Pickers in vineyards and orchards carry full crates to the row's end many times a day. Growers want a battery-electric tracked carrier that follows a picker on foot, stops within arm's reach and takes the load out. The picker should not have to wear or carry anything for it. The carrier must keep its load from sliding off on slopes, yet let crates be taken off over the sides and the rear without lifting them over an edge. Loads vary, so the guarded load area must close round small ones and open for a full set of crates. Between jobs the machine passes narrow gates and rides on a van's tail lift. With no supply, two people must be able to push it on level ground.

It takes the growers' swappable battery pack: 177 x 298 x 156 mm, 10.3 kg, 50.3 V, 1,314 Wh. A flat pack must be changed in the row with the crates still on.

| Need | Target or limit |
|---|---|
| Volume | 100 a year |
| Payload, crates included | 150 kg |
| Full load | 12 crates of 598 x 434 x 200 mm, two by two, three high |
| Load area when closed | 750 x 1,150 mm or less |
| Height of the load area | 600 mm at most |
| Size when closed | 950 mm wide, 1,500 mm long at most |
| Width when opened, driving | 1,200 mm at most |
| Mass without load | 230 kg at most |
| Ground clearance | 75 mm at least |
| Speed on the level | 4 km/h at least |
| Slopes | 15 degrees loaded, 25 degrees empty |
| Running time | 2 h with 80 kg at 3.5 km/h |
| Following distance | up to 1.5 m |
| Touching an obstacle, front or rear | stops; 250 N at most to trigger |
| Weather | IPX3 |
| Works cost | EUR 8,000 |

---

**What the slope asks of the drives**

I start with the worst steady load. Machine and payload are 195 + 150 = 345 kg, or 3,385 N. On 15 degrees the slope takes 876 N. I allow a tenth of the load on the ground for rolling, another 327 N, so the tracks must pull 1,203 N together. A ten-tooth sprocket on a 60 mm pitch has a pitch radius of 95.5 mm, which makes 57 N m at each sprocket.

One motor per track also steers the machine, so I need no differential. A 1 kW, 48 V servo motor gives 3.2 N m at 3,000 rpm. Two spur stages, 120:28 and 80:15, make 22.9:1. At 92 % efficiency that is 67 N m at 131 rpm, or 4.7 km/h. A ratio of 16:1 would be faster but give only 47 N m, which is too little for the loaded slope. Turning on the spot scrubs the tracks and needs more than the rated torque for a moment; the 190 N m peak is there for that.

Going down, (876 - 327) N x 1.31 m/s returns about 720 W to the sprockets, of which some 550 W get through gears and motors to the supply. A full pack can't take it, so two 500 W brake resistors do. They are sized for the motors' full speed, though the controller allows far less downhill, so that a failed limit doesn't burn them. They sit on an aluminium bridge between the drive plates, under a slotted guard. Each motor's spring brake holds 4 x 22.9 = 91 N m at its sprocket, against 42 N m from the loaded slope. A hand lever on each motor releases the brake without a supply, so a dead machine can be pushed. A lever left across opens the stop chain.

**Keeping the gears out of the stones**

A sprocket at axle height, 110 mm up, would be the plainest track. But the gear case is 93 mm in radius round the output shaft, so it would hang 17 mm over the ground at most. I raise the sprocket to 275 mm and let three plain wheels a side carry the machine. The track then runs in a triangle, with 883 mm on the ground.

In-line reducers would put both motors on one axis with their rear ends 23 mm apart, and neither could be drawn out. With spur gears the motors stand 187.5 mm from the sprocket's axis. I tilt the two cases 36 degrees apart, which sets the motors' axes 116 mm apart, and each draws out past the other. The drive plate has the bolt holes for both tilts, so the same case and the same plate serve both sides.

The gear case and cover are sand-cast iron. The gears and shafts are 42CrMo4, with hobbed and hardened teeth. The output shaft has its own 6205 bearings. The ground wheels run on sealed 6204 bearings, on 20 mm axles screwed in from outboard. The front wheel slides 30 mm back for changing a track.

**What goes under the load**

Battery and electronics behind the deck would stand in the way of crates that are taken off over the rear. They go underneath. From the ground up there are 90 mm to the 40 mm chassis tubes, the battery case from 183 to 383 mm, the deck's trays from 455 mm and the load at 515 mm. The pack slides out forwards through a hinged door, so the crates stay on. The control box stands at the rear, low enough for its lid to lift off under the deck.

The chassis is mostly 40 x 40 x 4 mm tube in S235, welded with laser-cut plates. The deck stands on four rubber mounts. Each has a stud through it with a 34 mm washer below a 22 mm hole, so the machine can be lifted by its deck without pulling on rubber.

**A deck that changes size**

Four crates need 868 x 1,196 mm, while the closed area may be 750 mm wide at most. Hinged leaves would give two sizes and nothing between. I let the deck's own tubes telescope: 24 x 2.5 mm slides in 30 x 1.5 mm sleeves, drawn out 167 mm a side and 243 mm at the rear, and clamped anywhere by hand knobs.

Several welded slides in several welded sleeves would bind. So one slide guides each extension, and the others float by 1.25 mm sideways and 0.6 mm up and down. If half of one side's load, 375 N, rests on a fully drawn strip, the lever is 213 mm and the moment 80 N m. One slide of 824 mm3 then sees 97 MPa at the mouth, and about 120 further in, where the slot for its stop screw ends. At the rear the lever is 289 mm and the moment 108 N m. There the guiding slide's slot lies in the mouth when it is drawn out and leaves about 560 mm3, which makes 194 MPa if the floating slides take nothing. S235 yields at 235. That is enough for the sides, but only 1.2 times the rear's 194, and ruts ask for about 2. So the guiding rear slide is stress-relieved, cold-drawn E355, which yields at 450. Its welds lie at its outer end, where it hardly bends. A tray with 750 N midway between its mounts, 370 mm apart, sees 69 N m and about 34 MPa.

Each side and the rear has a loop rail that locks upright or folds flat for unloading. Left in their holes, its two lock pins would then stand 6 mm above the strip and catch the crates, so each hangs on a cord that is knotted through the rail's upper tube.

**Following and stopping**

A camera would need more computing and a clean lens in dust and low sun. Two 40 kHz ultrasonic transducers, 614 mm apart on the front panel, place a person's legs by range. An echo from 2 m takes 12 ms, and the pods ping in turn every 25 ms. The start button locks on one person. If that echo is lost, or someone else comes within 0.5 m of the picker, the machine stops and waits.

Low obstacles are left to a bumper at each end: a 10 mm plate of wear steel on two sprung 21.6 mm rods. The springs hold it out with 70 N, and up to 86 N opens the switch. A touch at a corner, 422 mm out, presses the rods against bushes 328 mm apart, and they jam only from a friction of 328 / 844 = 0.39. At 0.15 a corner needs up to 86 / (1 - 0.15 / 0.39) = 140 N. The switches, the stop button and the resistors' cut-outs drop relays that open the contactor and set the brakes without software.

**Making a hundred a year**

The cost aim rules out tools wherever sheet, tube or a pattern will do. Frames are sawn and bent tube, brackets are laser cut and folded, and the bumper shells are vacuum formed in ASA instead of moulded. Console and pods are sintered PA12. I pay for injection moulds only for the battery case, its door and the small floating bushes. Tracks, motors, drivers, brake resistors and bearings are bought.

The cables from battery, key switch and bumpers run in clips on the belly plate and enter the control box through glands in its front wall. The deck's 16-core harness has one M12 plug, so the deck comes off as a unit.

**Assembly and service**

The welded chassis takes the belly plate and the mounts first. Then each side gets its wheels, reducer, sprocket and track, the right side before the left, as its reducer lies lower. Resistors, bumpers, battery bay and control box follow. The finished deck is lowered on its four studs last. For a new track, each bumper bar comes off with two bolts under its upper shell.

**Check against the brief**

- Payload 150 kg: met at rest on the sums above. The guiding rear slide yields at 2.3 times its 194 MPa, and ruts ask for about 2; driving with the rear drawn out and loaded is to be tested.
- Load area and full load: met, 676 x 1,031 mm closed and 1,010 x 1,274 mm open, round the crates' 868 x 1,196 mm.
- Load kept on slopes: not shown. On 15 degrees the crates push a side rail with up to 1,472 N x 0.259 = 381 N, and one hand knob holds each side's extension short of its stop. The knob's grip must be worked out before release, and tested.
- Unloading without an edge: met, the folded rails lie 5 mm below the load.
- Load height: met, 515 mm.
- Closed size: met, 860 x 1,321 mm over bumpers and grab loops; the front bumper's longer stroke may take it up to the 1,500 mm.
- Opened width: met, 1,071 mm with the rails up.
- Mass: met on paper, at the 195 kg of the sums above. The finished pieces may come nearer 207 kg, so the first machine must be weighed.
- Clearance: met, 87 mm under the bumpers' screw heads.
- Speed: met, 4.7 km/h from motors and gears, held to 4 for the front bumper's sake.
- Slopes: torque met. 25 degrees empty needs 47 N m a side. Grip on wet grass is to be tested, and so is driving on to a slope, whose foot the longer front bumper may touch.
- Two hours: to be tested. Rolling takes 270 N x 0.97 m/s = 262 W, and the pack can give 657 W for that time.
- Following to 1.5 m: to be tested, and missed downhill when the picker walks faster than the 0.4 m/s allowed there. The machine then falls behind, loses the echo at 2 m and waits. A pace of 3.5 km/h down 15 degrees would take 163 J / 715 N = 228 mm of bumper stroke, more than the length leaves. So a sensor for low obstacles must be added, or the growers asked whether 0.4 m/s will do.
- Trigger force: met on paper, and to be tested. The sum gives 140 N at a corner on the level; on a slope the bar's own weight adds to it, and so does dirt on the rods. On 25 degrees the 10 kg bar adds 41 N, which makes (86 + 41) / 0.615 = 207 N, and stays under 250 up to a friction of 0.19. Springs of twice the rate that hold it out with 97 N would open the switch at 128 N and need (128 + 41) / 0.615 = 275 N. The test must also show that ruts don't set it off.
- Stopping at a touch: missed at both ends. From 4 km/h on the level the loaded machine doesn't stop within the front bumper's stroke, nor from 0.4 m/s in reverse within the rear's, which is good for 0.18.
- IPX3: gaskets, seals and glands are in place; to be tested.
- Pushing without a supply: provided for by the brake levers; the effort is to be tested.
- Cost: not costed. Common left and right parts, tube and sheet, and formed shells serve it; the battery case's moulds work against it. A priced parts list must be set against the EUR 8,000 before release.

Two weak spots remain. The bumper's buffers take about 60 J, enough from 0.6 m/s, but the loaded machine would carry 296 J at the motors' full speed. It slows on an echo from 1.2 m, and a low stone may give none. Nor may a foot. The controller holds the machine to 4 km/h, which still leaves 213 J. So the front bumper needs a soft stroke in which the machine stops, and its rods, guides and springs have to be worked out for that: 134 mm on the level, on the grip that 25 degrees ask for, 0.47 x 3,385 = 1,591 N, plus the brakes' delay. On a slope so gentle that the motors still pull, the machine keeps its 4 km/h and the slope takes up to 327 N of that grip, which makes 213 J / 1,264 N = 169 mm. The brief's length leaves 179 mm before the grab loops and 43 more back to the bar; whether the 53 mm over are enough for the delay and the squeezed bumper is to be measured on wet grass. Down 15 degrees the slope takes 876 N of that grip, so downhill, as in reverse, the controller allows only 0.4 m/s. That is 28 J, and over the 22 mm of stroke and buffer the slope adds (876 - 327) N x 0.022 m = 12 J, together 40 of the buffers' 60. That spares the machine, not a foot behind it: each buffer takes its 30 J at 10 kN. So before release the rear bar needs a soft stroke too, or reverse a limit from which its 15 mm can stop the machine, also downhill. The controller knows a downhill run by motors that hold back instead of pulling. And the sonar keeps hold of a person without recognising one, so beside a stranger the machine stops.

**A foot in the way**

The front bumper's soft stroke isn't in the model that follows yet, nor is the rear's or a lower limit in reverse, and both ends hold up the release.

design.py (build123d, millimetres) builds the pieces and their assembly, and ends with product, the parts list, where each made piece names the folder of its shop programs. Its other words: bodies: what moves as one, the first standing still; joins: how the copies of a body hold; joints: a tree, each at 0 in the pose drawn; stops: copies that meet at the end of a range; couples: gears, screws, belts and cables; followers: pushed along until they touch; rolls: how it runs on the floor; springs: their two ends; cables: drawn only; order: each copy with the way it comes from, and how far; show: about six seconds of the product at work; along: threaded on before the wire is fixed; bends: pressed aside as the other moves; carries: the load of its use; yearly: how many are made in a year; spec: the ratings, loads, sizes and flows of such a product; drives: what moves each axis; tools: tool points with their payload. Part 1 of 6:

FILE: design.py
"""Tracked follow-me harvest carrier. The front faces -y; +x is the machine's left."""
import functools
import math

from build123d import *


UP = (Align.CENTER, Align.CENTER, Align.MIN)
DOWN = (Align.CENTER, Align.CENTER, Align.MAX)
CUT = Mode.SUBTRACT
X, Y, Z = Vector(1, 0, 0), Vector(0, 1, 0), Vector(0, 0, 1)
FLIP = Rot(180, 0, 0)
SIDES = (1, -1)  # left, right
COARSE = {3: 0.5, 4: 0.7, 5: 0.8, 6: 1, 8: 1.25, 10: 1.5, 12: 1.75, 16: 2}  # ISO 261 pitches

# ---------------------------------------------------------------- tracks and wheels
TRACK_X, TRACK_W = 315, 110  # middle of a track from the machine's middle; its width
LINKS, PITCH = 40, 60  # rubber track 110 x 60 x 40
BELT_T, LUG_H, HORN_H = 15, 20, 18
HORN_X, HORN_W = 26, 10  # the two rows of guide horns
EYE_L, EYE_W = 26, 22  # holes that the sprocket's teeth enter
WHEEL_R = 75
AXLE_Z = LUG_H + BELT_T + WHEEL_R
REAR_WHEEL_Y, ROLLER_Y = 398, -52
SPROCKET_Y, SPROCKET_Z, SPROCKET_TEETH = 275, 275, 10
SPROCKET_PITCH_R = SPROCKET_TEETH * PITCH / math.tau
SPROCKET_R = SPROCKET_PITCH_R - BELT_T / 2
SPROCKET_T, SPROCKET_RIM, SPOKE_T, SPOKE_W, SPOKES = 18, 13, 12, 16, 5
TOOTH_H, TOOTH_ROOT, TOOTH_TIP = 14, 19, 8
SPROCKET_HUB_D, SPROCKET_HUB_L = 50, 40
DRAFT = 2  # of the sand castings
DISC_T, DISC_CORNER, DISC_EDGE = 4, 3, 1
DISC_DEEP = HORN_X - HORN_W / 2 - 1  # two discs fill the room between the horns, and tread on 22 mm
DISC_STEP = (46, 54, 1)  # from radius, to radius, height
ROLLER_GAP = 2 * HORN_X + HORN_W + 2  # between the middle roller's discs
HUB_D, HUB_L, HUB_BORE, CAP_ROOM, SEAL_ROOM = 56, 94, 41, 11, 9
B6203, B6204, B6205 = (17, 40, 12, 24.4), (20, 47, 14, 28.6), (25, 52, 15, 33.6)  # ISO 15, sealed (2RS): bore, outside, width, inner ring
WHEEL_BEARING_Z = (SEAL_ROOM, HUB_L - CAP_ROOM - B6204[2])  # their inboard faces, from the hub's inner end
SPACER_D, SPACER_OVER = 28, 0.5  # the outer bearing is pressed in as far as the spacer, and stays so far off its shoulder
AXLE_D, AXLE_FLATS, AXLE_HEAD = B6204[0] - 0.015, 27, 10  # g6; tightened from outboard to 160 N m, it holds wheel and collar to the beam with 50 kN
AXLE_THREAD, AXLE_IN, AXLE_PLAIN = 16, 33, 8  # how far it reaches into the beam, and how much of that has no thread
AXLE_HOLE, AXLE_COUNTERBORE, AXLE_SLEEVE_D, WELD_CHAMFER = 16.5, 10, 28, 2  # a tapped sleeve is welded through the beam and dressed flush
COLLAR_BORE, COLLAR_D, COLLAR_FOOT = 20.2, 38, 8
IDLER_COLLAR_D, IDLER_COLLAR_FOOT = 48, 5  # it spans the slot, and bears with 60 MPa, or 110 under the track's pull
DOUBLER_L, DOUBLER_T, DOUBLER_PLAY = 100, 6, 0.5  # its seat, welded all round on the beam's slotted wall
SPROCKET_WASHER, PINION_WASHER = (10.5, 40, 5), (6.4, 25, 4)  # on the shaft ends, whose bolts take thread lock
TAKE_UP, WEAR = 30, 8  # the front idler slides back so far to change a track, and forward so far as it wears
SLIDER, SLIDER_L, SLIDER_EYE, SLIDER_CHAMFER, STUD_L, STUD_IN = 30, 68, 34, 3, 90, 19  # the slider bears on the wall with 100 MPa
GUIDE_Y, GUIDE_BOLTS, GUIDE_BOLT_Z = 210, 76, AXLE_Z  # track guides before and behind the roller; they carry the machine over a root or stone between its wheels
GUIDE_ROD_D, GUIDE_ROD_Z, GUIDE_RUN, GUIDE_TIP, GUIDE_RISE, GUIDE_BEND = 16, 51, 140, 32, 35, 32
GUIDE_PLATE_L, GUIDE_PLATE_TOP = 110, 127
GUIDE_SPACER_D, GUIDE_SPACER_PAST = 24, 4


def track_runs(idler_y):
    """The track's pitch line round rear wheel, sprocket and idler: (centre, radius, from angle, to angle, straight after it)."""
    wheels = [((REAR_WHEEL_Y, AXLE_Z), WHEEL_R + BELT_T / 2), ((SPROCKET_Y, SPROCKET_Z), SPROCKET_PITCH_R), ((idler_y, AXLE_Z), WHEEL_R + BELT_T / 2)]
    leave = []
    for (a, ra), (b, rb) in zip(wheels, wheels[1:] + wheels[:1]):
        span = math.dist(a, b)
        leave.append((math.atan2(b[1] - a[1], b[0] - a[0]) - math.acos((ra - rb) / span), math.sqrt(span ** 2 - (ra - rb) ** 2)))
    return [(c, r, leave[k - 1][0], leave[k - 1][0] + (leave[k][0] - leave[k - 1][0]) % math.tau, leave[k][1]) for k, (c, r) in enumerate(wheels)]


IDLER_Y = -490  # drawn forward until the track is taut
for _ in range(6):
    IDLER_Y += (sum(r * (b - a) + run for _, r, a, b, run in track_runs(IDLER_Y)) - LINKS * PITCH) / 2

# ---------------------------------------------------------------- chassis
BOX, BOX_WALL, BOX_R = 40, 4, 8  # square tube, EN 10219
BEAM_X, BEAM_FRONT, BEAM_REAR = 230, -535, 440
BEAM_IN, BEAM_OUT, BEAM_TOP = BEAM_X - BOX / 2, BEAM_X + BOX / 2, AXLE_Z + BOX / 2
PLATE_T, SHEET_T = 6, 3
END_SPIGOT, END_SPIGOT_R, END_SPIGOT_H = 30.5, 5, 4  # locates the loose end plate in its beam
PLUG_GRIP = 0.08  # the ribs of end plugs and hub caps are 0.5 larger than their bores; drawn smooth and squeezed
WELD_PLAY = 0.1  # of a tube or bar in the hole that it is welded into
END_MEMBER_Y, MID_MEMBERS_Y = 369, (-175, 80)  # the end members stand so far from the bumpers' middle; each guide tube passes through one of each kind
BELLY_T, BELLY_W, BELLY_SCREW_X, BELLY_SCREW_OFF = 3, 412, 190, 4
BELLY_EAR_Y, BELLY_EAR_W = 10, 22  # its middle bolts stand on the beams, before the gear cases, where a socket reaches them
RIVET_NUT_D, RIVET_NUT_HEAD, RIVET_NUT_HEAD_T, RIVET_NUT_L, RIVET_NUT_THREAD = 9, 13, 1.5, 13.7, 6.5  # M6, as set
BELLY_Z = BEAM_TOP + RIVET_NUT_HEAD_T
CLIP_W, CLIP_T, CLIP_LINER, CLIP_BEND, CLIP_TAB = 12, 0.8, 1.5, 1.5, 1.8  # rubber-lined P-clips
CLIP_SCREW, CLIP_RUBBER = {5: 11.5, 8: 12.5, 16: 15.5}, {5: (3.62, 272), 8: (4.7, 281), 16: (7, 294)}  # by cable: how far to the screw; the liner's straight and arc
BATTERY_CABLE_D, MOTOR_CABLE_D = 16, 13  # sheathed: 2 x 8 mm2 and a CAN pair; 4 x 4 mm2, screened
BELLY_CABLES = {"battery": (0, BATTERY_CABLE_D, -1, (-30, 150)), "front bumper": (60, 5, -1, (50, 150)), "rear bumper": (-32, 5, -1, (50, 150)),
                "key": (78, 5, 1, (-110, 150))}  # x, diameter, side of the screw, y of the clips
HARNESS_X, HARNESS_D, DECK_CLIP_Y = -110, 8, -40  # under the deck, and from a tray's middle
POST_Y, MOUNT_X, REAR_MOUNT_Y = -320, 185, 250
MOUNT_D, MOUNT_H = 50, 30  # each deck mount's cushion, as fitted
MOUNT_HOLE, MOUNT_PILOT, MOUNT_PILOT_L = 22, 21.6, 5.5  # its pilot stands in the mount plate, and takes the side loads
REBOUND_D, REBOUND_H, REBOUND_WASHER = 32, 12, (11, 34, 3)  # under the plate, as fitted: a lifted deck carries the chassis on these rings, and their washers can't pass the holes
MOUNT_BORE, MOUNT_BODY = 16, MOUNT_H + PLATE_T + REBOUND_H  # the stud's body runs through both rubbers; nuts clamp tray and washer solid on its shoulders
MOUNT_THREAD, MOUNT_STUD, MOUNT_PLAIN = 10, 20, 2  # each of its ends, and the plain length at the shoulder
MOUNT_SQUEEZE = 3  # cushion and ring are each so much higher when free
CAP_L, CAP_W = 100, 60
GUSSET_L, GUSSET_H, GUSSET_Y = 44, 30, 22  # under the rear mount plates
BRACE, BRACE_WALL, BRACE_R, BRACE_ANGLE, BRACE_RISE = 30, 3, 6, 35, 225
KEY_BOX, KEY_BOX_AT, KEY_LOOP = (70, 45, 112), (215, 358), (72, 26, 4)  # the key switch on the left post; the key's loop
KEY_BOX_SCREWS = [(x, 43) for x in (-9, 9)]  # from the post's middle and the box's
SHELF_Y, SHELF_W, SHELF_Z, SHELF_LEG = 432, 80, 308, 30  # low enough to lift the box's lid off under the deck
CRADLE_W, CRADLE_FRONT, CRADLE_REAR = 180, -425, -182
DRIVE_PLATE_FRONT, DRIVE_WINDOW = 205, (350, 178, 110, 44)  # window: y, z, length, height
BRIDGE_Y, BRIDGE_BOLTS, BRIDGE_BOLT_Z = 285, 44, 147  # two bolts through the foot of each drive plate
BRIDGE_FRONT, BRIDGE_W, BRIDGE_T, BRIDGE_Z, BRIDGE_LEG = 250, 180, 4, 164, 29  # they hold the aluminium bridge that carries and cools the brake resistors
BRIDGE_PLAY = 0.3  # to each side as it slides in between the coated plates, which are welded in a jig; its bolts then draw the legs up
BRIDGE_HALF = BEAM_OUT - PLATE_T - BRIDGE_PLAY
RESISTOR, RESISTOR_LUG, RESISTOR_LUG_T, RESISTOR_SCREW_X = (335, 60, 30), 20, 2, 158
RESISTORS_Y, RESISTOR_PITCH, RESISTOR_LEAD = 358, 72, (-130, 20)  # the middle between the two; x and height of their cable
GUARD, GUARD_T, GUARD_SPACER, GUARD_STUD = (342, 148, 38), 1.5, 40, 12  # over the hot resistors
GUARD_SLOT, GUARD_PITCH, GUARD_SLOTS, GUARD_SLOT_L = 8, 14, 21, (120, 20)  # too narrow for a finger; their length in roof and wall
GUARD_GROMMET, GUARD_Z = (14, 10, 18), RESISTOR_LUG_T + GUARD_SPACER + GUARD_T

# ---------------------------------------------------------------- reducers: z runs outboard from the case's joint, x toward the motor
CASE_X = 200
CASE_TILTS = (22 - 360 / SPROCKET_TEETH, 22)  # left, right: a sprocket's tooth apart, so that each motor draws out past the other
FIRST_M, MOTOR_TEETH, FIRST_TEETH, FIRST_W = 1.25, 28, 120, 16
FINAL_M, PINION_TEETH, FINAL_TEETH, FINAL_W, FINAL_SHIFT = 2, 15, 80, 24, 0.3
BACKLASH, TIGHT, LEAD_IN = 0.08, 0.01, 0.5  # TIGHT: by which a bearing's turning ring is pressed (k5, M7)
SLIDING, END_FLOAT = 0.01, 0.3  # the standing rings slide in their seats (H7), and each shaft floats by so much
LAY_AT = FINAL_M * (PINION_TEETH + FINAL_TEETH) / 2
MOTOR_AT = LAY_AT + FIRST_M * (MOTOR_TEETH + FIRST_TEETH) / 2
RATIO = FIRST_TEETH / MOTOR_TEETH * FINAL_TEETH / PINION_TEETH
CASE_ROOMS = ((0, 87), (LAY_AT, 81), (MOTOR_AT, 46))  # x and radius round each shaft
CASE_WALL, CASE_ROOM, CASE_FLOOR, LID_ROOM, LID_FLOOR, LID_PAD, GASKET_T = 6, 30, 36, 18, 24, 36, 0.5
CASE_PAD = BEAM_OUT - PLATE_T - CASE_X
CASE_LUG_D, CASE_LUG_OUT, CASE_LUG_H = 18, 10, 24
CASE_SCREWS = [(0, 92), (0, 150), (0, -150), (0, -92), (1, -77), (2, -60), (2, 0), (2, 60), (1, 77)]  # round which shaft, at which angle
CASE_DOWELS = [(0, 180), (2, 30)]
DOWEL_SLOT, DOWEL_SLOT_DEEP = 2, 9  # between its centres; in the cover the second dowel only sets the angle, so that the holes' distance may scatter
CASE_BOLT_R, CASE_BOSS_D, SPIGOT_D, SPIGOT_H, NOSE_D, NOSE_TOP, NOSE_BORE = 52, 22, 70, 5, 66, 85, 42
LAY_BOSS_D, OUT_BOSS_D, PAD_D = 54, 66, 92
GREASE_PORTS, PORT_BOSS_D, PORT_THREAD = [(132, s * 33) for s in SIDES], 14, 5.5  # the lower one takes the nipple, the upper one the breather
SEAL = (30, 47, 7)  # DIN 3760
SEAL_SEAT = 9
FINAL_Z, FIRST_Z = 2, -16  # inboard faces of the two wheels
OUT_BEARING_Z, LAY_BEARING_Z = (-32.5, 57), (-29.5, 28)  # inboard faces of the bearings
SHIM = (17, 24, 1.5)  # DIN 988
SPROCKET_SEAT = TRACK_X - CASE_X - SPROCKET_HUB_L / 2
OUT_COLLAR_D, FINAL_BORE, FIRST_BORE, LAY_NECK_D = 32, 26, 20, 23
LIGHT_HOLE, LIGHT_R, LIGHT_HOLES = 25, 48, 6
KEY_8, KEY_6 = (8, 7, 4, 3.3), (6, 6, 3.5, 2.8)  # DIN 6885: width, height, depth in shaft, depth in hub
KEY_PLAY = 0.06  # D10 in the hub
FINAL_KEY_L, SPROCKET_KEY_L, FIRST_KEY_L, MOTOR_KEY_L = 22, 36, 14, 25
FINAL_KEYWAY_L = FINAL_KEY_L + KEY_8[0]  # its key is square-ended, and bears over all its length
MOTOR_SQ, MOTOR_L, MOTOR_SPIGOT, MOTOR_PCD, MOTOR_SHAFT, MOTOR_SHAFT_L, MOTOR_FLANGE = 80, 152, 70, 90, 19, 35, 10  # 80 mm servo flange
MOTOR_SHOULDER, MOTOR_PINION_L = 3.5, 33
MOTOR_PLUGS = (-45, -135)  # power; brake and encoder
RELEASE_Z, RELEASE_BOSS, RELEASE_PIN_D, RELEASE_TURN = -106, (30, 10), 8, 90  # the brake's hand release, on the motor's front face; its boss holds cam, detent and switch
RELEASE_LEVER, RELEASE_PEG_D, RELEASE_PEG_AT = (60, 12, 6), 4, 12  # length, width, thickness; two pegs stop it
MOTOR_Z = -GASKET_T - LID_PAD
OUT_PHASES = [180 + tilt + 180 / FINAL_TEETH for tilt in CASE_TILTS]  # where the output shafts' keys point, from +y toward +z

# ---------------------------------------------------------------- deck
DECK_Z = 515
TUBE, TUBE_WALL, SLEEVE, SLEEVE_WALL, HINGE_WALL, DECK_T, TRAY_T, PANEL_T = 25, 2.3, 30, 1.5, 2, 3, 4, 4
SLIDE_D, SLIDE_WALL = 24, 2.5
SLEEVE_BORE = SLEEVE - 2 * SLEEVE_WALL
LINER_BORE, LINER_IN, LINER_FLANGE = 25.6, 12, 2  # a plastic bush in the mouth of every sleeve; this is the bore of the rails' ones
# Only its slotted slide guides an extension. The others float 1.25 sideways and 0.6 up and down, coated; they are tacked while they lie in the deck's own sleeves.
GUIDE_BORE, FLOAT_BORE, FLOAT_FLANGE, FLOAT_TONGUE, GLUE_GAP = 24.6, 25.3, 29.5, 56, 0.1  # a floating bush has two tongues of so many degrees, and open sides
GLIDE_D, FLOAT_PLUG_D, GLIDE_H = 26.5, 24.5, 4  # a plastic plug on the inner end of every slide
RUNNER_X, RUNNER_Z, MID_RUNNER_FRONT = 235, DECK_Z - SLEEVE / 2, -470
CROSS_Z, CROSS_Y, CROSS_PITCH = RUNNER_Z - SLEEVE, -68, 245
CROSS_AT = [(k - 1.5) * CROSS_PITCH for k in range(4)]
TRAY_L, TRAY_Z = 524, CROSS_Z - SLEEVE / 2
CAP_Z = TRAY_Z - MOUNT_H - PLATE_T
HINGE_Z = DECK_Z - DECK_T - SLEEVE / 2
INSIDE_W, INSIDE_L, SIDE_TRAVEL, REAR_TRAVEL = 676, 1031, 167, 243  # between the rails, closed; how far they draw out
LEFT_OUT, RIGHT_OUT, REAR_OUT = 115, 145, 192
STRIP_IN, STRIP_OUT, STRIP_LEG, STRIP_CORNER = 84, 8, (SLEEVE + SLIDE_D) / 2, 5
LOOP_Y, LOOP_Z, LOOP_R, LOOP_SPAN, LOOP_GAP = -600, 571, 75, 284, 181  # front loop
PANEL_Y = LOOP_Y + TUBE / 2
SIDE_SHUT, REAR_SHUT = INSIDE_W / 2 + TUBE / 2, PANEL_Y + PANEL_T + INSIDE_L + TUBE / 2  # the rails' axes, closed
SLEEVE_END, RUNNER_END = SIDE_SHUT - STRIP_IN - LINER_FLANGE, REAR_SHUT - STRIP_IN - LINER_FLANGE
SLIDE_L, SLIDE_PAST, REAR_SLIDE_L, SLOT_W = 360, 15, 600, 8.5
LONG_SLIDE_L, SHORT_SLIDE_L = 495, 225  # each side is guided by one long slide, of which 231 stay in its sleeve; the other side's slide there is short
SLEEVE_REACH = 332  # and on that side the sleeve runs on under the strip
SIDE_BOSS_X, SIDE_STOP_X, REAR_BOSS_Y, BOSS_D, BOSS_H, BOSS_PILOT, BOSS_IN = 240, 60, 350, 16, 9, 12, 1.4
STUD_D, STUD_DROP, STUD_HEAD, STUD_HEAD_H, STUD_FROM_END, STUD_SUNK = 8, 27, 13, 3, 12, 2
RAIL_R, SIDE_SPAN, REAR_SPAN, RAIL_TAIL = 79, 402, 277, 150  # span: from a rail's middle to where its bend starts
LOCK_BACK, STOP_BACK, PIN_D, PIN_L, PIN_HOLE, PIN_OUT, NOTCH_W, RAIL_FOLD = 72, 112, 6, 30, 6.4, 45, 7, 90
ANVIL_HOLE = 14  # behind each stop pin an anvil goes through the strip's leg and the sleeve, and backs the rail while the pin is driven in
FLAT_HOLE = 7.5  # takes the lock pin while the rail hangs on its stop pins
CORD_HOLE, CORD_BACK = 4, 20  # in a rail's upper tube, so far from its bend; the lock pin's cord is knotted through it, 180 mm long, and isn't drawn
NOTCH_FLOOR = (SLEEVE / 2 - HINGE_WALL) * math.cos(math.radians(RAIL_FOLD / 2) + math.asin(PIN_D / (SLEEVE - 2 * HINGE_WALL)))
SPLICE_D, SPLICE_WALL, SPLICE_L, SPLICE_BOLT = 20, 3, 80, 20
PANEL_R, WINDOW_TOP, WINDOW_R = 84, -10, 22
GRAB_D, GRAB_X, GRAB_SPLAY, GRAB_FOOT = 22, 54, 25, 62  # its first bend starts so far above the front loop's axis
GRAB_KNEE, GRAB_ARM, GRAB_BOW = (33, 82), 56, (54, 137)  # radius and angle of the two bends, and the straight between
GRAB_Z, GRAB_COPE, GRAB_EAR, VENT_D = LOOP_Z + LOOP_R, 7, (64, 38), 6  # the coped foot ends so far above that axis; the panel's ear at the top; it vents into the loop

# ---------------------------------------------------------------- console and pods: depth runs forward from the panel
HEIGHT, CONSOLE_FOOT, CONSOLE_W, SHELL_T = 949, 570, 64, 3
CONSOLE_TOP, CONSOLE_NOSE, CONSOLE_NECK, CONSOLE_CHIN = 34, (104, 811), (54, 770), 635
FACE_ANGLE = math.degrees(math.atan2(CONSOLE_NOSE[0] - CONSOLE_TOP, HEIGHT - CONSOLE_NOSE[1]))
KEYS = [(x, down) for down in (17, 46) for x in (-14, 14)]  # across and down the sloping face
MODE_AT, LAMPS, START_AT, STOP_Z = (0, 72), [(-12, 94), (12, 94)], (0, 128), 742
CONSOLE_SCREWS = [(x, z) for z in (690, 854) for x in (-25, 25)]
CONSOLE_EDGE, CONSOLE_FLOOR, CONSOLE_INLET = 7, 664, (16, 38)  # a floor above the front loop shuts its room; x and depth of the cables in it
SHELL_LIP, SHELL_SEAT, SHELL_FLANGE_T, SHELL_POST_D, SHELL_LOBE_D = 1.5, 5, 5, 7, 18  # console and pods stand on a lip and on posts round their screws; the gasket's seat lies inside these
SHELL_FOAM_T, SHELL_FOAM_SQUEEZED, SHELL_FOAM_PLAY, WEEP_D = 3, 2, 0.25, 2
CABLE_SEAL, CABLE_SEAL_GRIP = (11, 10, 14, 2), 0.7  # socket, its length, flange, its thickness; the cables go through before their plugs' housings go on
FACE_PLATE, FACE_PLATE_R, SEAM = (49, 139), 5, 0.8  # the seam round the controls
CONSOLE_BOARD, CONSOLE_BOARD_Z, CONSOLE_HOLES = (50, 80), 802, [(-19, -34), (19, 34)]
POD_X, POD_R, POD_FLAT, POD_LOW, POD_HIGH = 282, 60, -25, 22, 60
POD_SLOPE = math.degrees(math.atan2(POD_HIGH - POD_LOW, POD_R - POD_FLAT))
POD_EYE_X, POD_EARS, POD_EAR_H, POD_SCREW, POD_BOSS_H = 24, [(-47, 50), (-47, -50)], 8, (52, 0), 12
POD_SLEEVE = (4.3, 6, POD_EAR_H - 1, 9, 1)  # bore, outside, length, flange, its thickness: steel, sunk in each ear, so that the screw does not clamp the plastic
POD_LINK, POD_HARNESS = (54.5, 18), (24, 25, 14)  # where cables leave: height and depth of the link; depth, slant and length of the harness's socket
HOOD_L, HOOD_H, HOOD_T, HOOD_FOOT, CABLE_SLOT = 36, 26, 2, 43, 9  # over the link cable; its slot in the console's foot
TIE_X, TIE_W, TIE_T, TIE_HOLE = (110, 180), 3.6, 1.2, 4.5  # the link cables are tied to the panel
SONAR_D, SONAR_L, DRAIN_D = 14, 9, 4
SONAR_CUP, SONAR_CUP_GRIP, SONAR_SUNK = (17, 11, 10), 0.2, 3  # a silicone cup (outside, length, hole) holds it by its wall, face free; it looks level, so that the ground at 1.2 m is 15 dB down
SONAR_BOARD, SONAR_BOARD_X, SONAR_HOLES, STANDOFF_H = (72, 64), 4, [(-31, -27), (31, 27)], 10

# ---------------------------------------------------------------- bumpers: y runs inward from a bar's face
BUMPER_MID, BUMPER_REACH, BUMPER_Z, BUMPER_TRAVEL = -47, 634, 115, 15
BAR_HALF, BAR_DEEP, RETURN_W, RETURN_L, EAR_OUT, EAR_IN, EAR_FOOT, EAR_L = 422, 40, 36, 116, 202, 135, 60, 128
BAND_H, BAND_OUT, BAND_IN = 16, 5, 6
BAND_SCREW_Y, BAND_BOSS = 88, (10, 14)  # a screw holds each end of the band
BAR_UPPER, BAR_LOWER, BAR_T, BAR_DRAFT, BAR_EDGE = 31, 17, 2.5, 9, 5
EAR_SCREW, EAR_POST_D = (181, 104), 14
SPINE, SPINE_WALL, SPINE_R, SPINE_L, SPINE_Y = 25, 2, 4, 770, BAR_DEEP / 2  # the square tube inside a bar
BAR_PLATE_T = 10  # 20 kN in the middle, or 64 J on a corner, make 465 MPa in this plate of wear steel and 290 in the spine
ROD_X, ROD_D, ROD_Y, ROD_TIP, ROD_HRC = 158, 21.6, 48, 1, 38  # it yields at 1,050 MPa; 64 J on a corner make 990 at most, and 1.4 kN from below 500
ROD_DROP, ROD_NOTCH = BUMPER_Z - AXLE_Z, 28  # the rods run through the middle of the cross members
ROD_SOCKET, ROD_SOCKET_L, ROD_SOCKET_BORE = 30, 80, 21.7  # it butts on the plate, is welded along both sides, and holds the bar square to the rod's whole section
ROD_FLOAT, ROD_RELIEF_D = 0.8, 8  # its play to each side in the plate's notch, as it is tacked on the machine's own rods; the notch's relieved corners
ROD_BOLT_Y, ROD_BOLT_HOLE = 62, 8.5  # near the rod's tip, where it hardly bends; with both out, the bar comes off and frees the tracks
GUIDE_TUBE_D, GUIDE_TUBE_WALL, GUIDE_TUBE_L, GUIDE_TUBE_Y = 30, 3, 350, 210  # a touch at a corner jams the rods only from a friction of 0.39
BUSH, BUSH_SUNK = (22.1, 25, 20), 1  # bore, seat, length; the washers keep it in, and bear on the steel
SEAT_Y, SEAT_D, SEAT_FLANGE, SEAT_FLANGE_T, ROD_WASHER = EAR_L + 6, 26, 36, 5, (23, 39, 3)
SEAT_TAIL_D, SEAT_TAIL = 25, SEAT_Y - BAR_DEEP - ROD_SOCKET_L  # the socket bears on it
BUFFER, BUFFER_WASHER = (22.5, 40, 20), (22.5, 40, 6)  # past the stroke each polyurethane ring takes 30 J in 7 mm, at 10 kN; a struck corner comes 35 mm in, and a worn track lies 38 behind
BUFFER_Y = GUIDE_TUBE_Y - BUFFER_WASHER[2] - BUFFER[2]
SPRING_D, SPRING_WIRE, SPRING_COILS, SPRING_PRELOAD = 31, 2, 4.5, 27  # 1.3 N a mm: 70 N hold a bar out, 1.4 times its weight's pull on a slope of 30 degrees
SPRING_Y = SEAT_Y + SEAT_FLANGE_T
SPRING_L = BUFFER_Y - BUFFER_WASHER[2] - SPRING_Y
ROD_STOP_Y = GUIDE_TUBE_Y + GUIDE_TUBE_L  # a washer and a split pin keep each rod in
SPLIT_HOLE, SPLIT_D, SPLIT_LEGS, SPLIT_EYE = 5, 4.5, (36, 32), (9, 10)  # ISO 1234 5 x 32: hole, over both legs, their lengths, the eye's width and height
SPLIT_SEAT, SPLIT_BEND = 1.3, 2.8  # its eye's neck sits so far in the hole; its legs bend at this radius and lie round the rod, flat on the washer
SWITCH_Y, SWITCH_D, SWITCH_BACK, SWITCH_NOSE, SWITCH_BORE = 594, 12, 44, 8.5, 8  # it stands in the belly plate, set by two nuts
PLUNGER_D, SWITCH_STROKE, SWITCH_FREE = 6, 3, 0.5  # after so much free travel a rod's cone lifts the plunger, which forces the contact open
CONE_ANGLE, CONE_L = 30, 8
CONE_Y = SWITCH_Y - SWITCH_FREE - PLUNGER_D / 2 / math.sin(math.radians(CONE_ANGLE))
MEMBER_Y = BUMPER_REACH - END_MEMBER_Y

# ---------------------------------------------------------------- battery bay: y runs back from the case's rim, z from its seam
BAY_Y, BAY_Z, BAY_W, BAY_H, BAY_CORNER = -500, 283, 270, 200, 34
BAY_STEP, BAY_NARROW, BAY_L, BAY_RAMP = 155, 8, 300, 14
BAY_SWELL_Y, BAY_SWELL = 128, 6  # behind a crease its sides stand further out
RIM_W, RIM_OUT, LIP_W = 10, 1, 6  # the raised band round the case's mouth, and the door's lip
BAY_DRAFT, MOULD_DRAFT, RIB_DRAFT, RIB_T = 1.4, 1, 0.6, 2
BAY_PILLAR_D, BAY_PILLAR_L, BAY_FOOT_D, BAY_BOSS_D, WELL_D, WELL_FLOOR = 9, 38, 12, 18, 13, 2
CASE_SLEEVE, SLEEVE_PLAY = (5.3, 7, WELL_FLOOR, 12, 1), 0.2  # bore, outside, length, flange, its thickness: each screw clamps this steel sleeve to its pillar, not the plastic
DOOR_SIDE, DOOR_L, DOOR_CHAMFER, DOOR_GAP, DOOR_BLEND = 66, 95, 24, 0.5, 10
PACK = (177, 298, 156)  # swappable pack, 50.3 V
PACK_Y, PACK_PLAY, HOLDER_Z = -60, 1, -PACK[2] / 2 - SHEET_T
PAD_FREE, PAD_SPONGE, PAD_SOCKET, PAD_X = 45, 30, 28, 72  # two sponge pads in the door, squeezed by 29 %, hold the pack home and load the latch
HOLDER_W, HOLDER_FRONT, HOLDER_BACK, HOLDER_TOP = 180, 26, 260, 52  # inside sizes
FLARE_L, FLARE_ANGLE, FLARE_CLEAR, ROOF_RAMP = 20, 20, 14, 40  # three flared tabs and the roof's ramps lead the pack in from 7 mm aside
BAY_SCREWS = [(y, z) for y in (75, 235) for z in (-36, 36)]
BAY_FEET = [(x, y) for x in (-60, 60) for y in (150, 220)]
SOCKET_X, SOCKET_SCREW_X, SOCKET_WALL = -20, 30, 130  # off centre, so that the pack goes home only one way up
GROMMET, GROMMET_LIP = (25, 19, 31), 2  # hole, bore, flange
DOOR_PIN, DOOR_PIN_D, KNUCKLE_R, KNUCKLE_W, DOOR_LUG_W = (13, 113), 5, 11, 124, 4
HINGE_WASHER, HINGE_GAP, KNUCKLE_SPACER = (8.4, 22, 3), 2.2, (6, 12)  # dry, squeezed rubber keeps the door where it is put, and a tube props the knuckle against it
HINGE_SPIGOT, LUG_LEAD_IN = (9, 2), (1.2, 3)  # diameter, height: each washer is stretched over a spigot of the knuckle; depth, length: a ramp on each lug squeezes it as the door goes in
DOOR_CLIP = KNUCKLE_W / 2 + HINGE_GAP + DOOR_LUG_W
BAIL_PIVOT, BAIL_BAR, BAIL_D, BAIL_W, BAIL_R, BAIL_END = (28, -108), (-97, -108), 4, 96, 8, 12
LEVER_W, LEVER_H, LEVER_T, LEVER_TAIL, LEVER_TAPER = 78, 48, 5, 14, 4
HOOK_L, HOOK_POCKET = 7.5, 8  # how far the lever's hook lies over the door's ledge
LEVER_OPEN, BAIL_OPEN, DOOR_OPEN = 75, 8, 90
BAIL_TAIL, BAIL_TAIL_R = (-BAIL_PIVOT[1] - (BAY_H + BAIL_D) / 2) / math.sin(math.radians(BAIL_OPEN)), 6  # two loops behind its pivot meet the case, and hold the open bail up
BAIL_EAR = BAIL_W / 2 - 3 * BAIL_TAIL_R
CAM_THROW, CAM_R, CAM_PAST, CAM_W = 6, 3, 21, 36  # the shut lever's cam stands so many degrees past centre, and must push the door 0.4 in to open
CAM_RIBS, CAM_RIB_PITCH = 4, 10
DOOR_HOME = math.degrees(DOOR_GAP / DOOR_PIN[1])  # so much further in, the door meets the case

# ---------------------------------------------------------------- control box
CONTROL = (310, 185, 120)
CONTROL_Y, CONTROL_T, LID_LEG, LID_GAP = 388, 2, 20, 0.5
FOAM_T, FOAM_SQUEEZED, FOAM_W = 5, 3.3, 10
CONTROL_BOLTS = [(x, y) for x in (-100, 100) for y in (24, 64)]
LID_SCREW_Y, LID_SCREW_DOWN = 60, 9
LOCK_WASHER = (4.4, 9, 1.8)  # DIN 25201 pairs under the units' screws, whose grip is too short to keep them tight
DRIVER, DRIVER_Y, DRIVER_Z, DRIVER_SCREWS = (32, 130, 84), 8, 54, 50
GLANDS = [(x, 88, 16) for x in (-130, -38, 38, 130)] + [(x, 52, 16) for x in (-38, 38)] + [(-76, 52, 25), (76, 52, 25), (0, 86, 25)]  # x, z, thread
BULKHEAD, BULKHEAD_TAIL, BULKHEAD_PLUG_L = (-96, 88, 16), 15, 50  # the harness's socket, M12 to IEC 61076-2-101
GLAND_BODY = {16: (19, 23, 5.5, 8, 16.1), 25: (30, 30, 7.2, 10, 25.8)}  # across flats, height, top of the hexagon, length of the thread, neck
GLAND_SEAL, GLAND_NUT, GLAND_RING = {16: (10, 13.2), 25: (17, 21.6)}, {16: (22, 5), 25: (32, 6)}, 1  # the seal's bore and outside; the locknut's flats and height
FLOOR_UNITS = {"fuse": (78, -42, 22), "contactor": (0, -38, 22), "converter": (-76, -42, 26), "control fuse": (78, -12, 20), "minus bar": (-76, -7, 33)}  # x, y, half the distance of their screws
TERMINALS = {"fuse": (-16, 16), "contactor": (-10, 10), "converter": (-21, -7, 7, 21), "control fuse": (-12, 12), "minus bar": (-24, -8, 8, 24)}  # the converter's: 24 V plus and minus, 48 V minus and plus
UNIT_BODIES, TERMINAL_H = {"fuse": (50, 24, 24, 3), "contactor": (42, 42, 56, 20), "converter": (58, 46, 26, 3), "control fuse": (36, 16, 24, 3), "minus bar": (62, 20, 18, 3)}, 6  # length, width, height, corner
BOARD, BOARD_AT, BOARD_HOLES = (150, 76), (0, 44), [(x, y) for x in (-70, 70) for y in (-33, 33)]
BOARD_T, PLUG_PITCH, SUPPLY_PITCH = 1.6, 2.5, 3.96  # JST XH; JST VH, for the 24 V inlet
BOARD_PLUGS = {"J1": (-58, -29), "J4": (-40, -30), "J3": (8, -30), "J5": (66, 12), "J6": (-66, 12), "J2": (-4, 31), "J7": (50, -30), "J9": (-27, -30)}
SONAR_PLUGS = {"J1": (-14, 7), "J2": (31, -6), "J3": (-14, -7)}
CONSOLE_PLUGS = {"J1": (-14, -14), "J2": (14, -14), "J3": (0, -14), "J4": (0, 17), "J5": (-6, 29), "J6": (0, 4)}

# ---------------------------------------------------------------- crates
CRATE, CRATE_FOOT, CRATE_RIM, CRATE_BAND, CRATE_T, CRATE_R = (434, 598, 200), 8, 13, 34, 3, 30
CRATE_X, CRATE_Y = (-249, 222), (-276, 332)
MESH, MESH_HOLE = (24, 29), (17, 21)
RIM_SLOT, RIM_SLOT_PITCH, CORNER_HOLE, CRATE_GUSSET = (36, 9), 74, 10, 28


def on(origin, z=(0, 0, 1), x=None):
    """The place with that origin, z axis and x axis."""
    return Plane(origin=origin, x_dir=x, z_dir=z).location


def polar(r, angle, x=0):
    return x + r * math.cos(math.radians(angle)), r * math.sin(math.radians(angle))


def rounded(corners):
    """A sketch through corners (x, y) or (x, y, radius)."""
    with BuildSketch() as plan:
        with BuildLine():
            Polyline(*[c[:2] for c in corners], close=True)
        make_face()
        for c in corners:
            if len(c) > 2:
                fillet(plan.vertices().sort_by_distance((c[0], c[1], 0))[0], c[2])
    return plan.sketch


def mirrored(half):
    return half + [(-c[0], *c[1:]) for c in reversed(half)]


def turned(profile):
    """A round piece from its half section (radius, z)."""
    with BuildPart() as part:
        with BuildSketch(Plane.XZ):
            Polygon(*profile, align=None)
        revolve(axis=Axis.Z)
    return part.part


def ring(bore, outside, length):
    with BuildPart() as part:
        with BuildSketch():
            Circle(outside / 2)
            Circle(bore / 2, mode=CUT)
        extrude(amount=length)
    return part.part


def box_section(size=BOX, wall=BOX_WALL, r=BOX_R):
    with BuildSketch() as section:
        RectangleRounded(size, size, r)
        RectangleRounded(size - 2 * wall, size - 2 * wall, r - wall, mode=CUT)
    return section.sketch


def channel(width, leg, t):
    """A bent U with its back's outside on y = 0 and its legs toward +y; inside radius t."""
    with BuildSketch() as section:
        add(rounded(mirrored([(width / 2, 0, 2 * t), (width / 2, leg), (width / 2 - t, leg), (width / 2 - t, t, t)])))
    return section.sketch


def bent_path(start, heading, moves):
    """A centre line in the XZ plane; moves are straights, or (radius, angle) with + to the left."""
    (x, z), edges = start, []
    for move in moves:
        if isinstance(move, tuple):
            r, angle = move
            side = math.copysign(90, angle)
            dx, dz = polar(r, heading + side)
            spots = [(x + dx + u, 0, z + dz + v) for u, v in (polar(r, heading - side + angle * k / 2) for k in range(3))]
            edges.append(Edge.make_three_point_arc(*spots))
            x, z, heading = spots[2][0], spots[2][2], heading + angle
        else:
            dx, dz = polar(move, heading)
            edges.append(Edge.make_line((x, 0, z), (x + dx, 0, z + dz)))
            x, z = x + dx, z + dz
    return Wire(edges)


def bent(d, wall, start, heading, moves):
    path = bent_path(start, heading, moves)
    way = polar(1, heading)
    with BuildPart() as part:
        with BuildSketch(Plane((start[0], 0, start[1]), x_dir=(0, 1, 0), z_dir=(way[0], 0, way[1]))):
            Circle(d / 2)
            if wall:
                Circle(d / 2 - wall, mode=CUT)
        sweep(path=path)
    return part.part


def drilled(blank, holes):
    """The blank with holes (mouth, direction, diameter, depth)."""
    with BuildPart() as part:
        add(blank)
        for mouth, way, d, depth in holes:
            with Locations(on(mouth, way)):
                Cylinder(d / 2, depth, align=UP, mode=CUT)
    return part.part


def tapped(d, pitch, depth, drill):
    """A blind tapped hole down from z = 0: the thread at its major diameter, the tap drill and its point below."""
    core = (d - pitch) / 2
    return turned([(0, 0), (d / 2, 0), (d / 2, -depth), (core, -depth), (core, -drill), (0, -drill - 0.6 * core)])


# ================================================================ chassis
def beam_holes():
    spots = [(y, 0, AXLE_SLEEVE_D) for y in (ROLLER_Y, REAR_WHEEL_Y)]
    spots += [(ROLLER_Y + s * GUIDE_Y + k * GUIDE_BOLTS / 2, GUIDE_BOLT_Z - AXLE_Z, GUIDE_SPACER_D) for s in SIDES for k in SIDES]
    belly_nut = ((BELLY_EAR_Y - BEAM_FRONT, BOX / 2, 0), (0, -1, 0), RIVET_NUT_D, BOX_WALL + 1)
    return [((y - BEAM_FRONT, z, BOX / 2), (0, 0, -1), d + WELD_PLAY, BOX) for y, z, d in spots] + [belly_nut]


IDLER_SLOT = (IDLER_Y - BEAM_FRONT + (TAKE_UP - WEAR) / 2, TAKE_UP + WEAR - (AXLE_HOLE - AXLE_THREAD))  # middle; between its centres


def make_track_beam():
    with BuildPart() as beam:
        with BuildSketch(Plane.YZ):
            add(box_section())
        extrude(amount=BEAM_REAR - BEAM_FRONT)
        with BuildSketch():  # the front idler's axle slides here
            with Locations((IDLER_SLOT[0], 0)):
                SlotCenterToCenter(IDLER_SLOT[1], AXLE_HOLE)
        extrude(amount=BOX, both=True, mode=CUT)
    return drilled(beam.part, beam_holes())


def make_beam_doubler():
    """The beam's round corners leave a groove for the welds along its edges."""
    with BuildPart() as plate:
        with BuildSketch():
            RectangleRounded(DOUBLER_L, BOX, BOX_R)
            SlotCenterToCenter(IDLER_SLOT[1] + DOUBLER_PLAY, AXLE_HOLE + DOUBLER_PLAY, mode=CUT)
        extrude(amount=DOUBLER_T)
    return plate.part


def make_axle_sleeve():
    thread, bore, r, floor = AXLE_THREAD / 2, AXLE_HOLE / 2, AXLE_SLEEVE_D / 2, BOX - AXLE_COUNTERBORE
    return turned([(thread, 0), (r - WELD_CHAMFER, 0), (r, WELD_CHAMFER), (r, BOX - WELD_CHAMFER), (r - WELD_CHAMFER, BOX), (bore, BOX), (bore, floor), (thread, floor)])


def make_beam_end_plate():
    """The tension nut pulls it against the beam; it comes off for the slider."""
    with BuildPart() as plate:
        with BuildSketch():
            RectangleRounded(BOX, BOX, BOX_R)
        extrude(amount=PLATE_T)
        with BuildSketch():
            RectangleRounded(END_SPIGOT, END_SPIGOT, END_SPIGOT_R)
        extrude(amount=-END_SPIGOT_H)
        Hole(6.5)
    return plate.part


def member_holes(nut_y):
    """For the guide tubes, and for the belly plate's rivet nuts."""
    return [hole for s in SIDES for hole in (((s * ROD_X, -BOX / 2, 0), (0, 1, 0), GUIDE_TUBE_D + WELD_PLAY, BOX), ((s * BELLY_SCREW_X, nut_y, BOX / 2), (0, 0, -1), RIVET_NUT_D, BOX_WALL + 1))]


def cross_member(nut_y):
    with BuildPart() as member:
        with BuildSketch(Plane.YZ):
            add(box_section())
        extrude(amount=BEAM_IN, both=True)
    return drilled(member.part, member_holes(nut_y))


def make_end_cross_member():
    return cross_member(0)


def make_middle_cross_member():
    """The rear one lies upside down: it takes no rivet nuts, and their holes vent and drain it."""
    return cross_member(BELLY_SCREW_OFF)


def make_guide_tube():
    """Its bushes' seats lie well clear of the welds."""
    r, bore, seat, deep = GUIDE_TUBE_D / 2, GUIDE_TUBE_D / 2 - GUIDE_TUBE_WALL, BUSH[1] / 2, BUSH[2] + BUSH_SUNK
    end = [(bore, deep), (seat, deep), (seat, LEAD_IN), (seat + LEAD_IN, 0), (r, 0)]
    return turned(end + [(x, GUIDE_TUBE_L - z) for x, z in reversed(end)])


def post_holes():
    return [((x, BOX / 2, KEY_BOX_AT[1] + z - BEAM_TOP), (0, -1, 0), 5.5, BOX) for x, z in KEY_BOX_SCREWS]


def make_post():
    with BuildPart() as post:
        with BuildSketch():
            add(box_section())
        extrude(amount=CAP_Z - BEAM_TOP)
    return post.part


def make_switch_post():
    return drilled(make_post(), post_holes())


BRACE_L = BRACE_RISE / math.cos(math.radians(BRACE_ANGLE))

def make_brace():
    with BuildPart() as brace:
        with BuildSketch(Plane.XY.offset(-BRACE)):
            add(box_section(BRACE, BRACE_WALL, BRACE_R))
        extrude(amount=BRACE_L + 2 * BRACE)
        split(bisect_by=Plane((0, 0, 0), z_dir=(math.sin(math.radians(BRACE_ANGLE)), 0, math.cos(math.radians(BRACE_ANGLE)))))
        split(bisect_by=Plane((0, 0, BRACE_L), z_dir=(math.cos(math.radians(BRACE_ANGLE)), 0, -math.sin(math.radians(BRACE_ANGLE)))))
    return brace.part


def make_mount_plate():
    with BuildPart() as plate:
        with BuildSketch():
            with Locations((BEAM_OUT + 4 - MOUNT_X - CAP_L / 2, 0)):
                RectangleRounded(CAP_L, CAP_W, 8)
            Circle(MOUNT_HOLE / 2, mode=CUT)
        extrude(amount=PLATE_T)
    return plate.part


def make_mount_gusset():
    """x runs inboard from the drive plate, y up to the mount plate."""
    with BuildPart() as gusset:
        with BuildSketch():
            Polygon((0, 0), (0, -GUSSET_H), (PLATE_T, -GUSSET_H), (GUSSET_L, -PLATE_T), (GUSSET_L, 0), align=None)
        extrude(amount=PLATE_T)
    return gusset.part


def make_drive_plate():
    """x runs back and y up from the sprocket's axis."""
    back = SHELF_Y + SHELF_W / 2 + 4
    foot = BEAM_TOP - BOX_R + math.sqrt(BOX_R ** 2 - (BOX_R - PLATE_T) ** 2)  # on the beam's round corner
    corners = [(DRIVE_PLATE_FRONT, foot), (BEAM_REAR - 5, foot), (back, SHELF_Z - 60, 30), (back, SHELF_Z + 6, 6), (SHELF_Y - SHELF_W / 2 - 20, SHELF_Z + 6, 30),
               (REAR_MOUNT_Y + CAP_W / 2, CAP_Z), (REAR_MOUNT_Y - CAP_W / 2, CAP_Z), (DRIVE_PLATE_FRONT, SHELF_Z + 30, 30)]
    with BuildPart() as plate:
        with BuildSketch():
            add(rounded([(c[0] - SPROCKET_Y, c[1] - SPROCKET_Z, *c[2:]) for c in corners]))
            Circle(SPIGOT_D / 2 + 0.2, mode=CUT)
            for tilt in CASE_TILTS:  # one plate serves both sides
                with PolarLocations(CASE_BOLT_R, 4, 45 + tilt):
                    Circle(4.5, mode=CUT)
            with Locations((BRIDGE_Y - SPROCKET_Y, BRIDGE_BOLT_Z - SPROCKET_Z)), GridLocations(BRIDGE_BOLTS, 0, 2, 1):
                Circle(4.5, mode=CUT)
            with Locations((DRIVE_WINDOW[0] - SPROCKET_Y, DRIVE_WINDOW[1] - SPROCKET_Z)):
                SlotOverall(*DRIVE_WINDOW[2:], mode=CUT)
        extrude(amount=PLATE_T)
    return plate.part


def inverted_channel(length, width, leg, holes):
    """A channel along x with its back up, on z = 0."""
    with BuildPart() as part:
        with BuildSketch(Plane((0, 0, 0), x_dir=(0, -1, 0), z_dir=(1, 0, 0))):
            add(channel(width, leg, SHEET_T))
        extrude(amount=length / 2, both=True)
        with Locations(*holes):
            Hole(3.3)
    return part.part


def make_box_shelf():
    return inverted_channel(2 * (BEAM_OUT - PLATE_T), SHELF_W, SHELF_LEG, [(x, y + CONTROL_Y - SHELF_Y) for x, y in CONTROL_BOLTS])


def bridge_blank():
    """Its back is up, on z = 0; y runs back from between the resistors."""
    with BuildPart() as bridge:
        with BuildSketch(Plane((0, BRIDGE_FRONT - RESISTORS_Y, 0), x_dir=(1, 0, 0), z_dir=(0, 1, 0))):
            add(channel(2 * BRIDGE_HALF, BRIDGE_LEG, BRIDGE_T))
        extrude(amount=BRIDGE_W)
        with GridLocations(2 * RESISTOR_SCREW_X, RESISTOR_PITCH, 2, 2):
            Hole(2.75)
    return bridge.part


BRIDGE_HOLES = [((s * BRIDGE_HALF, BRIDGE_Y - RESISTORS_Y + k * BRIDGE_BOLTS / 2, BRIDGE_BOLT_Z - BRIDGE_Z), (-s, 0, 0), 9, BRIDGE_T) for s in SIDES for k in SIDES]


def make_resistor_bridge():
    return drilled(bridge_blank(), BRIDGE_HOLES)


def make_resistor_guard():
    """As it is folded: its roof lies on z = 0, and its front wall is toward +y."""
    length, width, height = GUARD
    with BuildPart() as guard:
        add(folded_tray(length, width, height, GUARD_T))
        with BuildSketch():
            with GridLocations(GUARD_PITCH, 0, GUARD_SLOTS, 1):
                SlotOverall(GUARD_SLOT_L[0], GUARD_SLOT, rotation=90)
            with GridLocations(2 * RESISTOR_SCREW_X, RESISTOR_PITCH, 2, 2):
                Circle(2.75)
        extrude(amount=GUARD_T, mode=CUT)
        with BuildSketch(Plane.XZ):
            with Locations((0, height / 2 + GUARD_T)), GridLocations(GUARD_PITCH, 0, GUARD_SLOTS - 6, 1):
                SlotOverall(GUARD_SLOT_L[1], GUARD_SLOT, rotation=90)
        extrude(amount=width, both=True, mode=CUT)
    return drilled(guard.part, [((RESISTOR_LEAD[0], width / 2, GUARD_Z - RESISTOR_LEAD[1]), (0, -1, 0), GUARD_GROMMET[0], GUARD_T)])


def make_brake_resistor():
    length, width, height = RESISTOR
    with BuildPart() as resistor:
        with BuildSketch(Plane.YZ):
            add(rounded(mirrored([(width / 2, 0), (width / 2 - 4, height, 3)])))
        extrude(amount=length / 2 - RESISTOR_LUG, both=True)
        Box(length, width - 20, RESISTOR_LUG_T, align=UP)
        with GridLocations(2 * RESISTOR_SCREW_X, 0, 2, 1):
            Hole(2.75)
    return resistor.part


CRADLE_Y, CRADLE_Z = (CRADLE_FRONT + CRADLE_REAR) / 2, BAY_Z - BAY_H / 2


def make_battery_cradle():
    return inverted_channel(CRADLE_REAR - CRADLE_FRONT, CRADLE_W, CRADLE_Z - BEAM_TOP, [(y + BAY_Y - CRADLE_Y, x) for x, y in BAY_FEET])


BELLY_SCREWS = [(s * x, y) for x, y in ((BELLY_SCREW_X, MID_MEMBERS_Y[0] + BELLY_SCREW_OFF), (BEAM_X, BELLY_EAR_Y), (BELLY_SCREW_X, BUMPER_MID + END_MEMBER_Y)) for s in SIDES]


def make_belly_plate():
    front, rear = CRADLE_REAR + 1, BELLY_SCREWS[-1][1] + BOX / 2 - BOX_R
    with BuildPart() as plate:
        with BuildSketch():
            with Locations((0, (front + rear) / 2)):
                RectangleRounded(BELLY_W, rear - front, 8)
            with Locations((0, BELLY_EAR_Y)):
                SlotCenterToCenter(2 * BEAM_X, BELLY_EAR_W)
            with Locations(*BELLY_SCREWS):
                Circle(3.5, mode=CUT)
            with Locations(*[(x + side * CLIP_SCREW[d], y) for x, d, side, clips in BELLY_CABLES.values() for y in clips]):
                Circle(2.75, mode=CUT)
            with Locations((0, BUMPER_MID)), GridLocations(2 * ROD_X, 2 * (BUMPER_REACH - SWITCH_Y), 2, 2):
                Circle(SWITCH_D / 2 + 0.25, mode=CUT)
            with Locations((0, (front + rear) / 2)), GridLocations(2 * BELLY_SCREW_X - 100, 390, 2, 2):  # drains
                SlotOverall(50, 10, mode=CUT)
        extrude(amount=BELLY_T)
    return plate.part


# ================================================================ running gear
def track_spot(s):
    """Where the pitch line is after s: x along it, y across the track, z outward."""
    s %= LINKS * PITCH
    for (y, z), r, a, b, run in track_runs(IDLER_Y):
        if s <= r * (b - a) + run + 1e-6:
            angle, along = min(a + s / r, b), max(s - r * (b - a), 0)
            out, way = Vector(0, math.cos(angle), math.sin(angle)), Vector(0, -math.sin(angle), math.cos(angle))
            return on(Vector(0, y, z) + out * r + way * along, out, way)
        s -= r * (b - a) + run


def track_outline(out):
    runs = track_runs(IDLER_Y)
    spots = [[(c[0] + (r + out) * math.cos(t), c[1] + (r + out) * math.sin(t)) for t in (a, (a + b) / 2, b)] for c, r, a, b, _ in runs]
    with BuildSketch() as plan:
        with BuildLine():
            for arc, following in zip(spots, spots[1:] + spots[:1]):
                ThreePointArc(*arc)
                Line(arc[2], following[0])
        make_face()
    return plan.sketch


def track_lug(side):
    """A swept tread bar from beside the holes to the track's edge."""
    inner, edge = EYE_W / 2 + 1, TRACK_W / 2 - 0.5
    def plan(half, inset):
        return [(u * side, v * side) for u, v in ((-5 - half, inner + inset), (-5 + half, inner + inset), (-3 + half, 32), (6 + half, edge - inset / 2), (6 - half, edge - inset / 2), (-3 - half, 32))]
    with BuildPart() as lug:
        for z, half, inset in ((BELT_T / 2 - 4, 16, 0), (BELT_T / 2 + LUG_H, 7, 4)):
            with BuildSketch(Plane.XY.offset(z)):
                Polygon(*[(u * side, v) for u, v in plan(half, inset)][::side], align=None)
        loft(ruled=True)
    return lug.part


def make_track():
    (_, r, a, b, run), (_, big, start, _, _), _ = track_runs(IDLER_Y)
    first = r * (b - a) + run + big * ((math.radians(OUT_PHASES[0]) - start) % (math.tau / SPROCKET_TEETH))
    eyes, bars = ([track_spot(first + (k + shift) * PITCH) for k in range(LINKS)] for shift in (0, 0.5))
    with BuildPart() as horn:
        with BuildSketch(Plane.XZ):
            Polygon((-15, -3), (-4, -BELT_T / 2 - HORN_H), (4, -BELT_T / 2 - HORN_H), (15, -3), align=None)
        extrude(amount=HORN_W / 2, both=True)
    left, right = track_lug(1), track_lug(-1)
    with BuildPart() as track:
        with BuildSketch(Plane.YZ):
            add(track_outline(BELT_T / 2))
            add(track_outline(-BELT_T / 2), mode=CUT)
        extrude(amount=TRACK_W / 2, both=True)
        with Locations(*eyes):
            Box(EYE_L, EYE_W, BELT_T + 6, mode=CUT)
        add([spot * Pos(0, s * HORN_X) * horn.part for spot in bars for s in SIDES] + [spot * left for spot in eyes] + [spot * right for spot in bars])
        split(bisect_by=Plane.XY)  # the ground flattens the lugs' corners
    return track.part


def sprocket_casting(hub_l=SPROCKET_HUB_L):
    spoke_r = SPROCKET_R - SPROCKET_RIM
    with BuildPart() as wheel:
        with BuildSketch():
            Circle(SPROCKET_R)
            with PolarLocations(SPROCKET_R, SPROCKET_TEETH):
                Polygon((-2, -TOOTH_ROOT / 2 - 0.5), (TOOTH_H, -TOOTH_TIP / 2), (TOOTH_H, TOOTH_TIP / 2), (-2, TOOTH_ROOT / 2 + 0.5), align=None)
        extrude(amount=SPROCKET_T / 2, taper=DRAFT)
        with Locations((0, 0, SPOKE_T / 2)):
            Cone(spoke_r, spoke_r + SPROCKET_T / 2, SPROCKET_T / 2, align=UP, mode=CUT)
        with BuildSketch(mode=Mode.PRIVATE) as windows:
            Circle(spoke_r - 1)
            Circle(SPROCKET_HUB_D / 2 + 6, mode=CUT)
            with PolarLocations(spoke_r / 2, SPOKES):
                Rectangle(spoke_r, SPOKE_W, mode=CUT)
            fillet(windows.vertices(), 8)
        extrude(windows.sketch, amount=SPROCKET_T / 2, taper=-DRAFT, mode=CUT)
        with BuildSketch(Plane.XZ):
            hub, web = SPROCKET_HUB_D / 2, SPOKE_T / 2
            add(rounded([(0, 0), (hub + 4, 0), (hub + 4, web), (hub, web, 3), (hub - (hub_l / 2 - web) * math.tan(math.radians(DRAFT)), hub_l / 2), (0, hub_l / 2)]))
        revolve(axis=Axis.Z)
        mirror(about=Plane.XY)
    return wheel.part


def keyed_bore(d, key):
    with BuildSketch() as bore:
        Circle(d / 2)
        Rectangle(d / 2 + key[3], key[0] + KEY_PLAY, align=(Align.MIN, Align.CENTER))
    return bore.sketch


def make_sprocket():
    with BuildPart() as sprocket:
        add(sprocket_casting())
        extrude(keyed_bore(B6205[0], KEY_8), amount=SPROCKET_HUB_L, both=True, mode=CUT)
        add([lead_in(0, s * SPROCKET_HUB_L / 2, -s, B6205[0]) for s in SIDES], mode=CUT)
    return sprocket.part


def disc_inside():
    """The dish's inside from its middle to its rim: (radius, z)."""
    rim = WHEEL_R - DISC_T
    return [(HUB_D / 2 + 0.05, 0), (DISC_STEP[0], 0), (DISC_STEP[1], DISC_STEP[2]), (rim, DISC_STEP[2], DISC_CORNER), (rim, DISC_DEEP - DISC_T)]


def make_wheel_disc():
    lean = DISC_T * math.tan(math.atan2(DISC_STEP[2], DISC_STEP[1] - DISC_STEP[0]) / 2)
    outside = [(WHEEL_R - DISC_EDGE, DISC_DEEP - DISC_T), (WHEEL_R, DISC_DEEP - DISC_T - DISC_EDGE), (WHEEL_R, DISC_STEP[2] - DISC_T, DISC_CORNER + DISC_T), (DISC_STEP[1] + lean, DISC_STEP[2] - DISC_T), (DISC_STEP[0] + lean, -DISC_T), (HUB_D / 2 + 0.05, -DISC_T)]
    with BuildPart() as disc:
        with BuildSketch(Plane.XZ):
            add(rounded(disc_inside() + outside))
        revolve(axis=Axis.Z)
    return disc.part


HUB_SHOULDERS = (WHEEL_BEARING_Z[0] + B6204[2], WHEEL_BEARING_Z[1] - SPACER_OVER)


def make_wheel_hub():
    seat, out, c = (B6204[1] - TIGHT) / 2, HUB_D / 2, LEAD_IN
    return turned([(seat + c, 0), (out - c, 0), (out, c), (out, HUB_L - c), (out - c, HUB_L), (seat + c, HUB_L), (seat, HUB_L - c), (seat, HUB_SHOULDERS[1]),
                   (HUB_BORE / 2, HUB_SHOULDERS[1]), (HUB_BORE / 2, HUB_SHOULDERS[0]), (seat, HUB_SHOULDERS[0]), (seat, c)])


HUB_GAP = TRACK_X - HUB_L / 2 - BEAM_OUT
COLLAR_L, AXLE_SEAT = HUB_GAP + SEAL_ROOM, HUB_GAP + HUB_L - CAP_ROOM
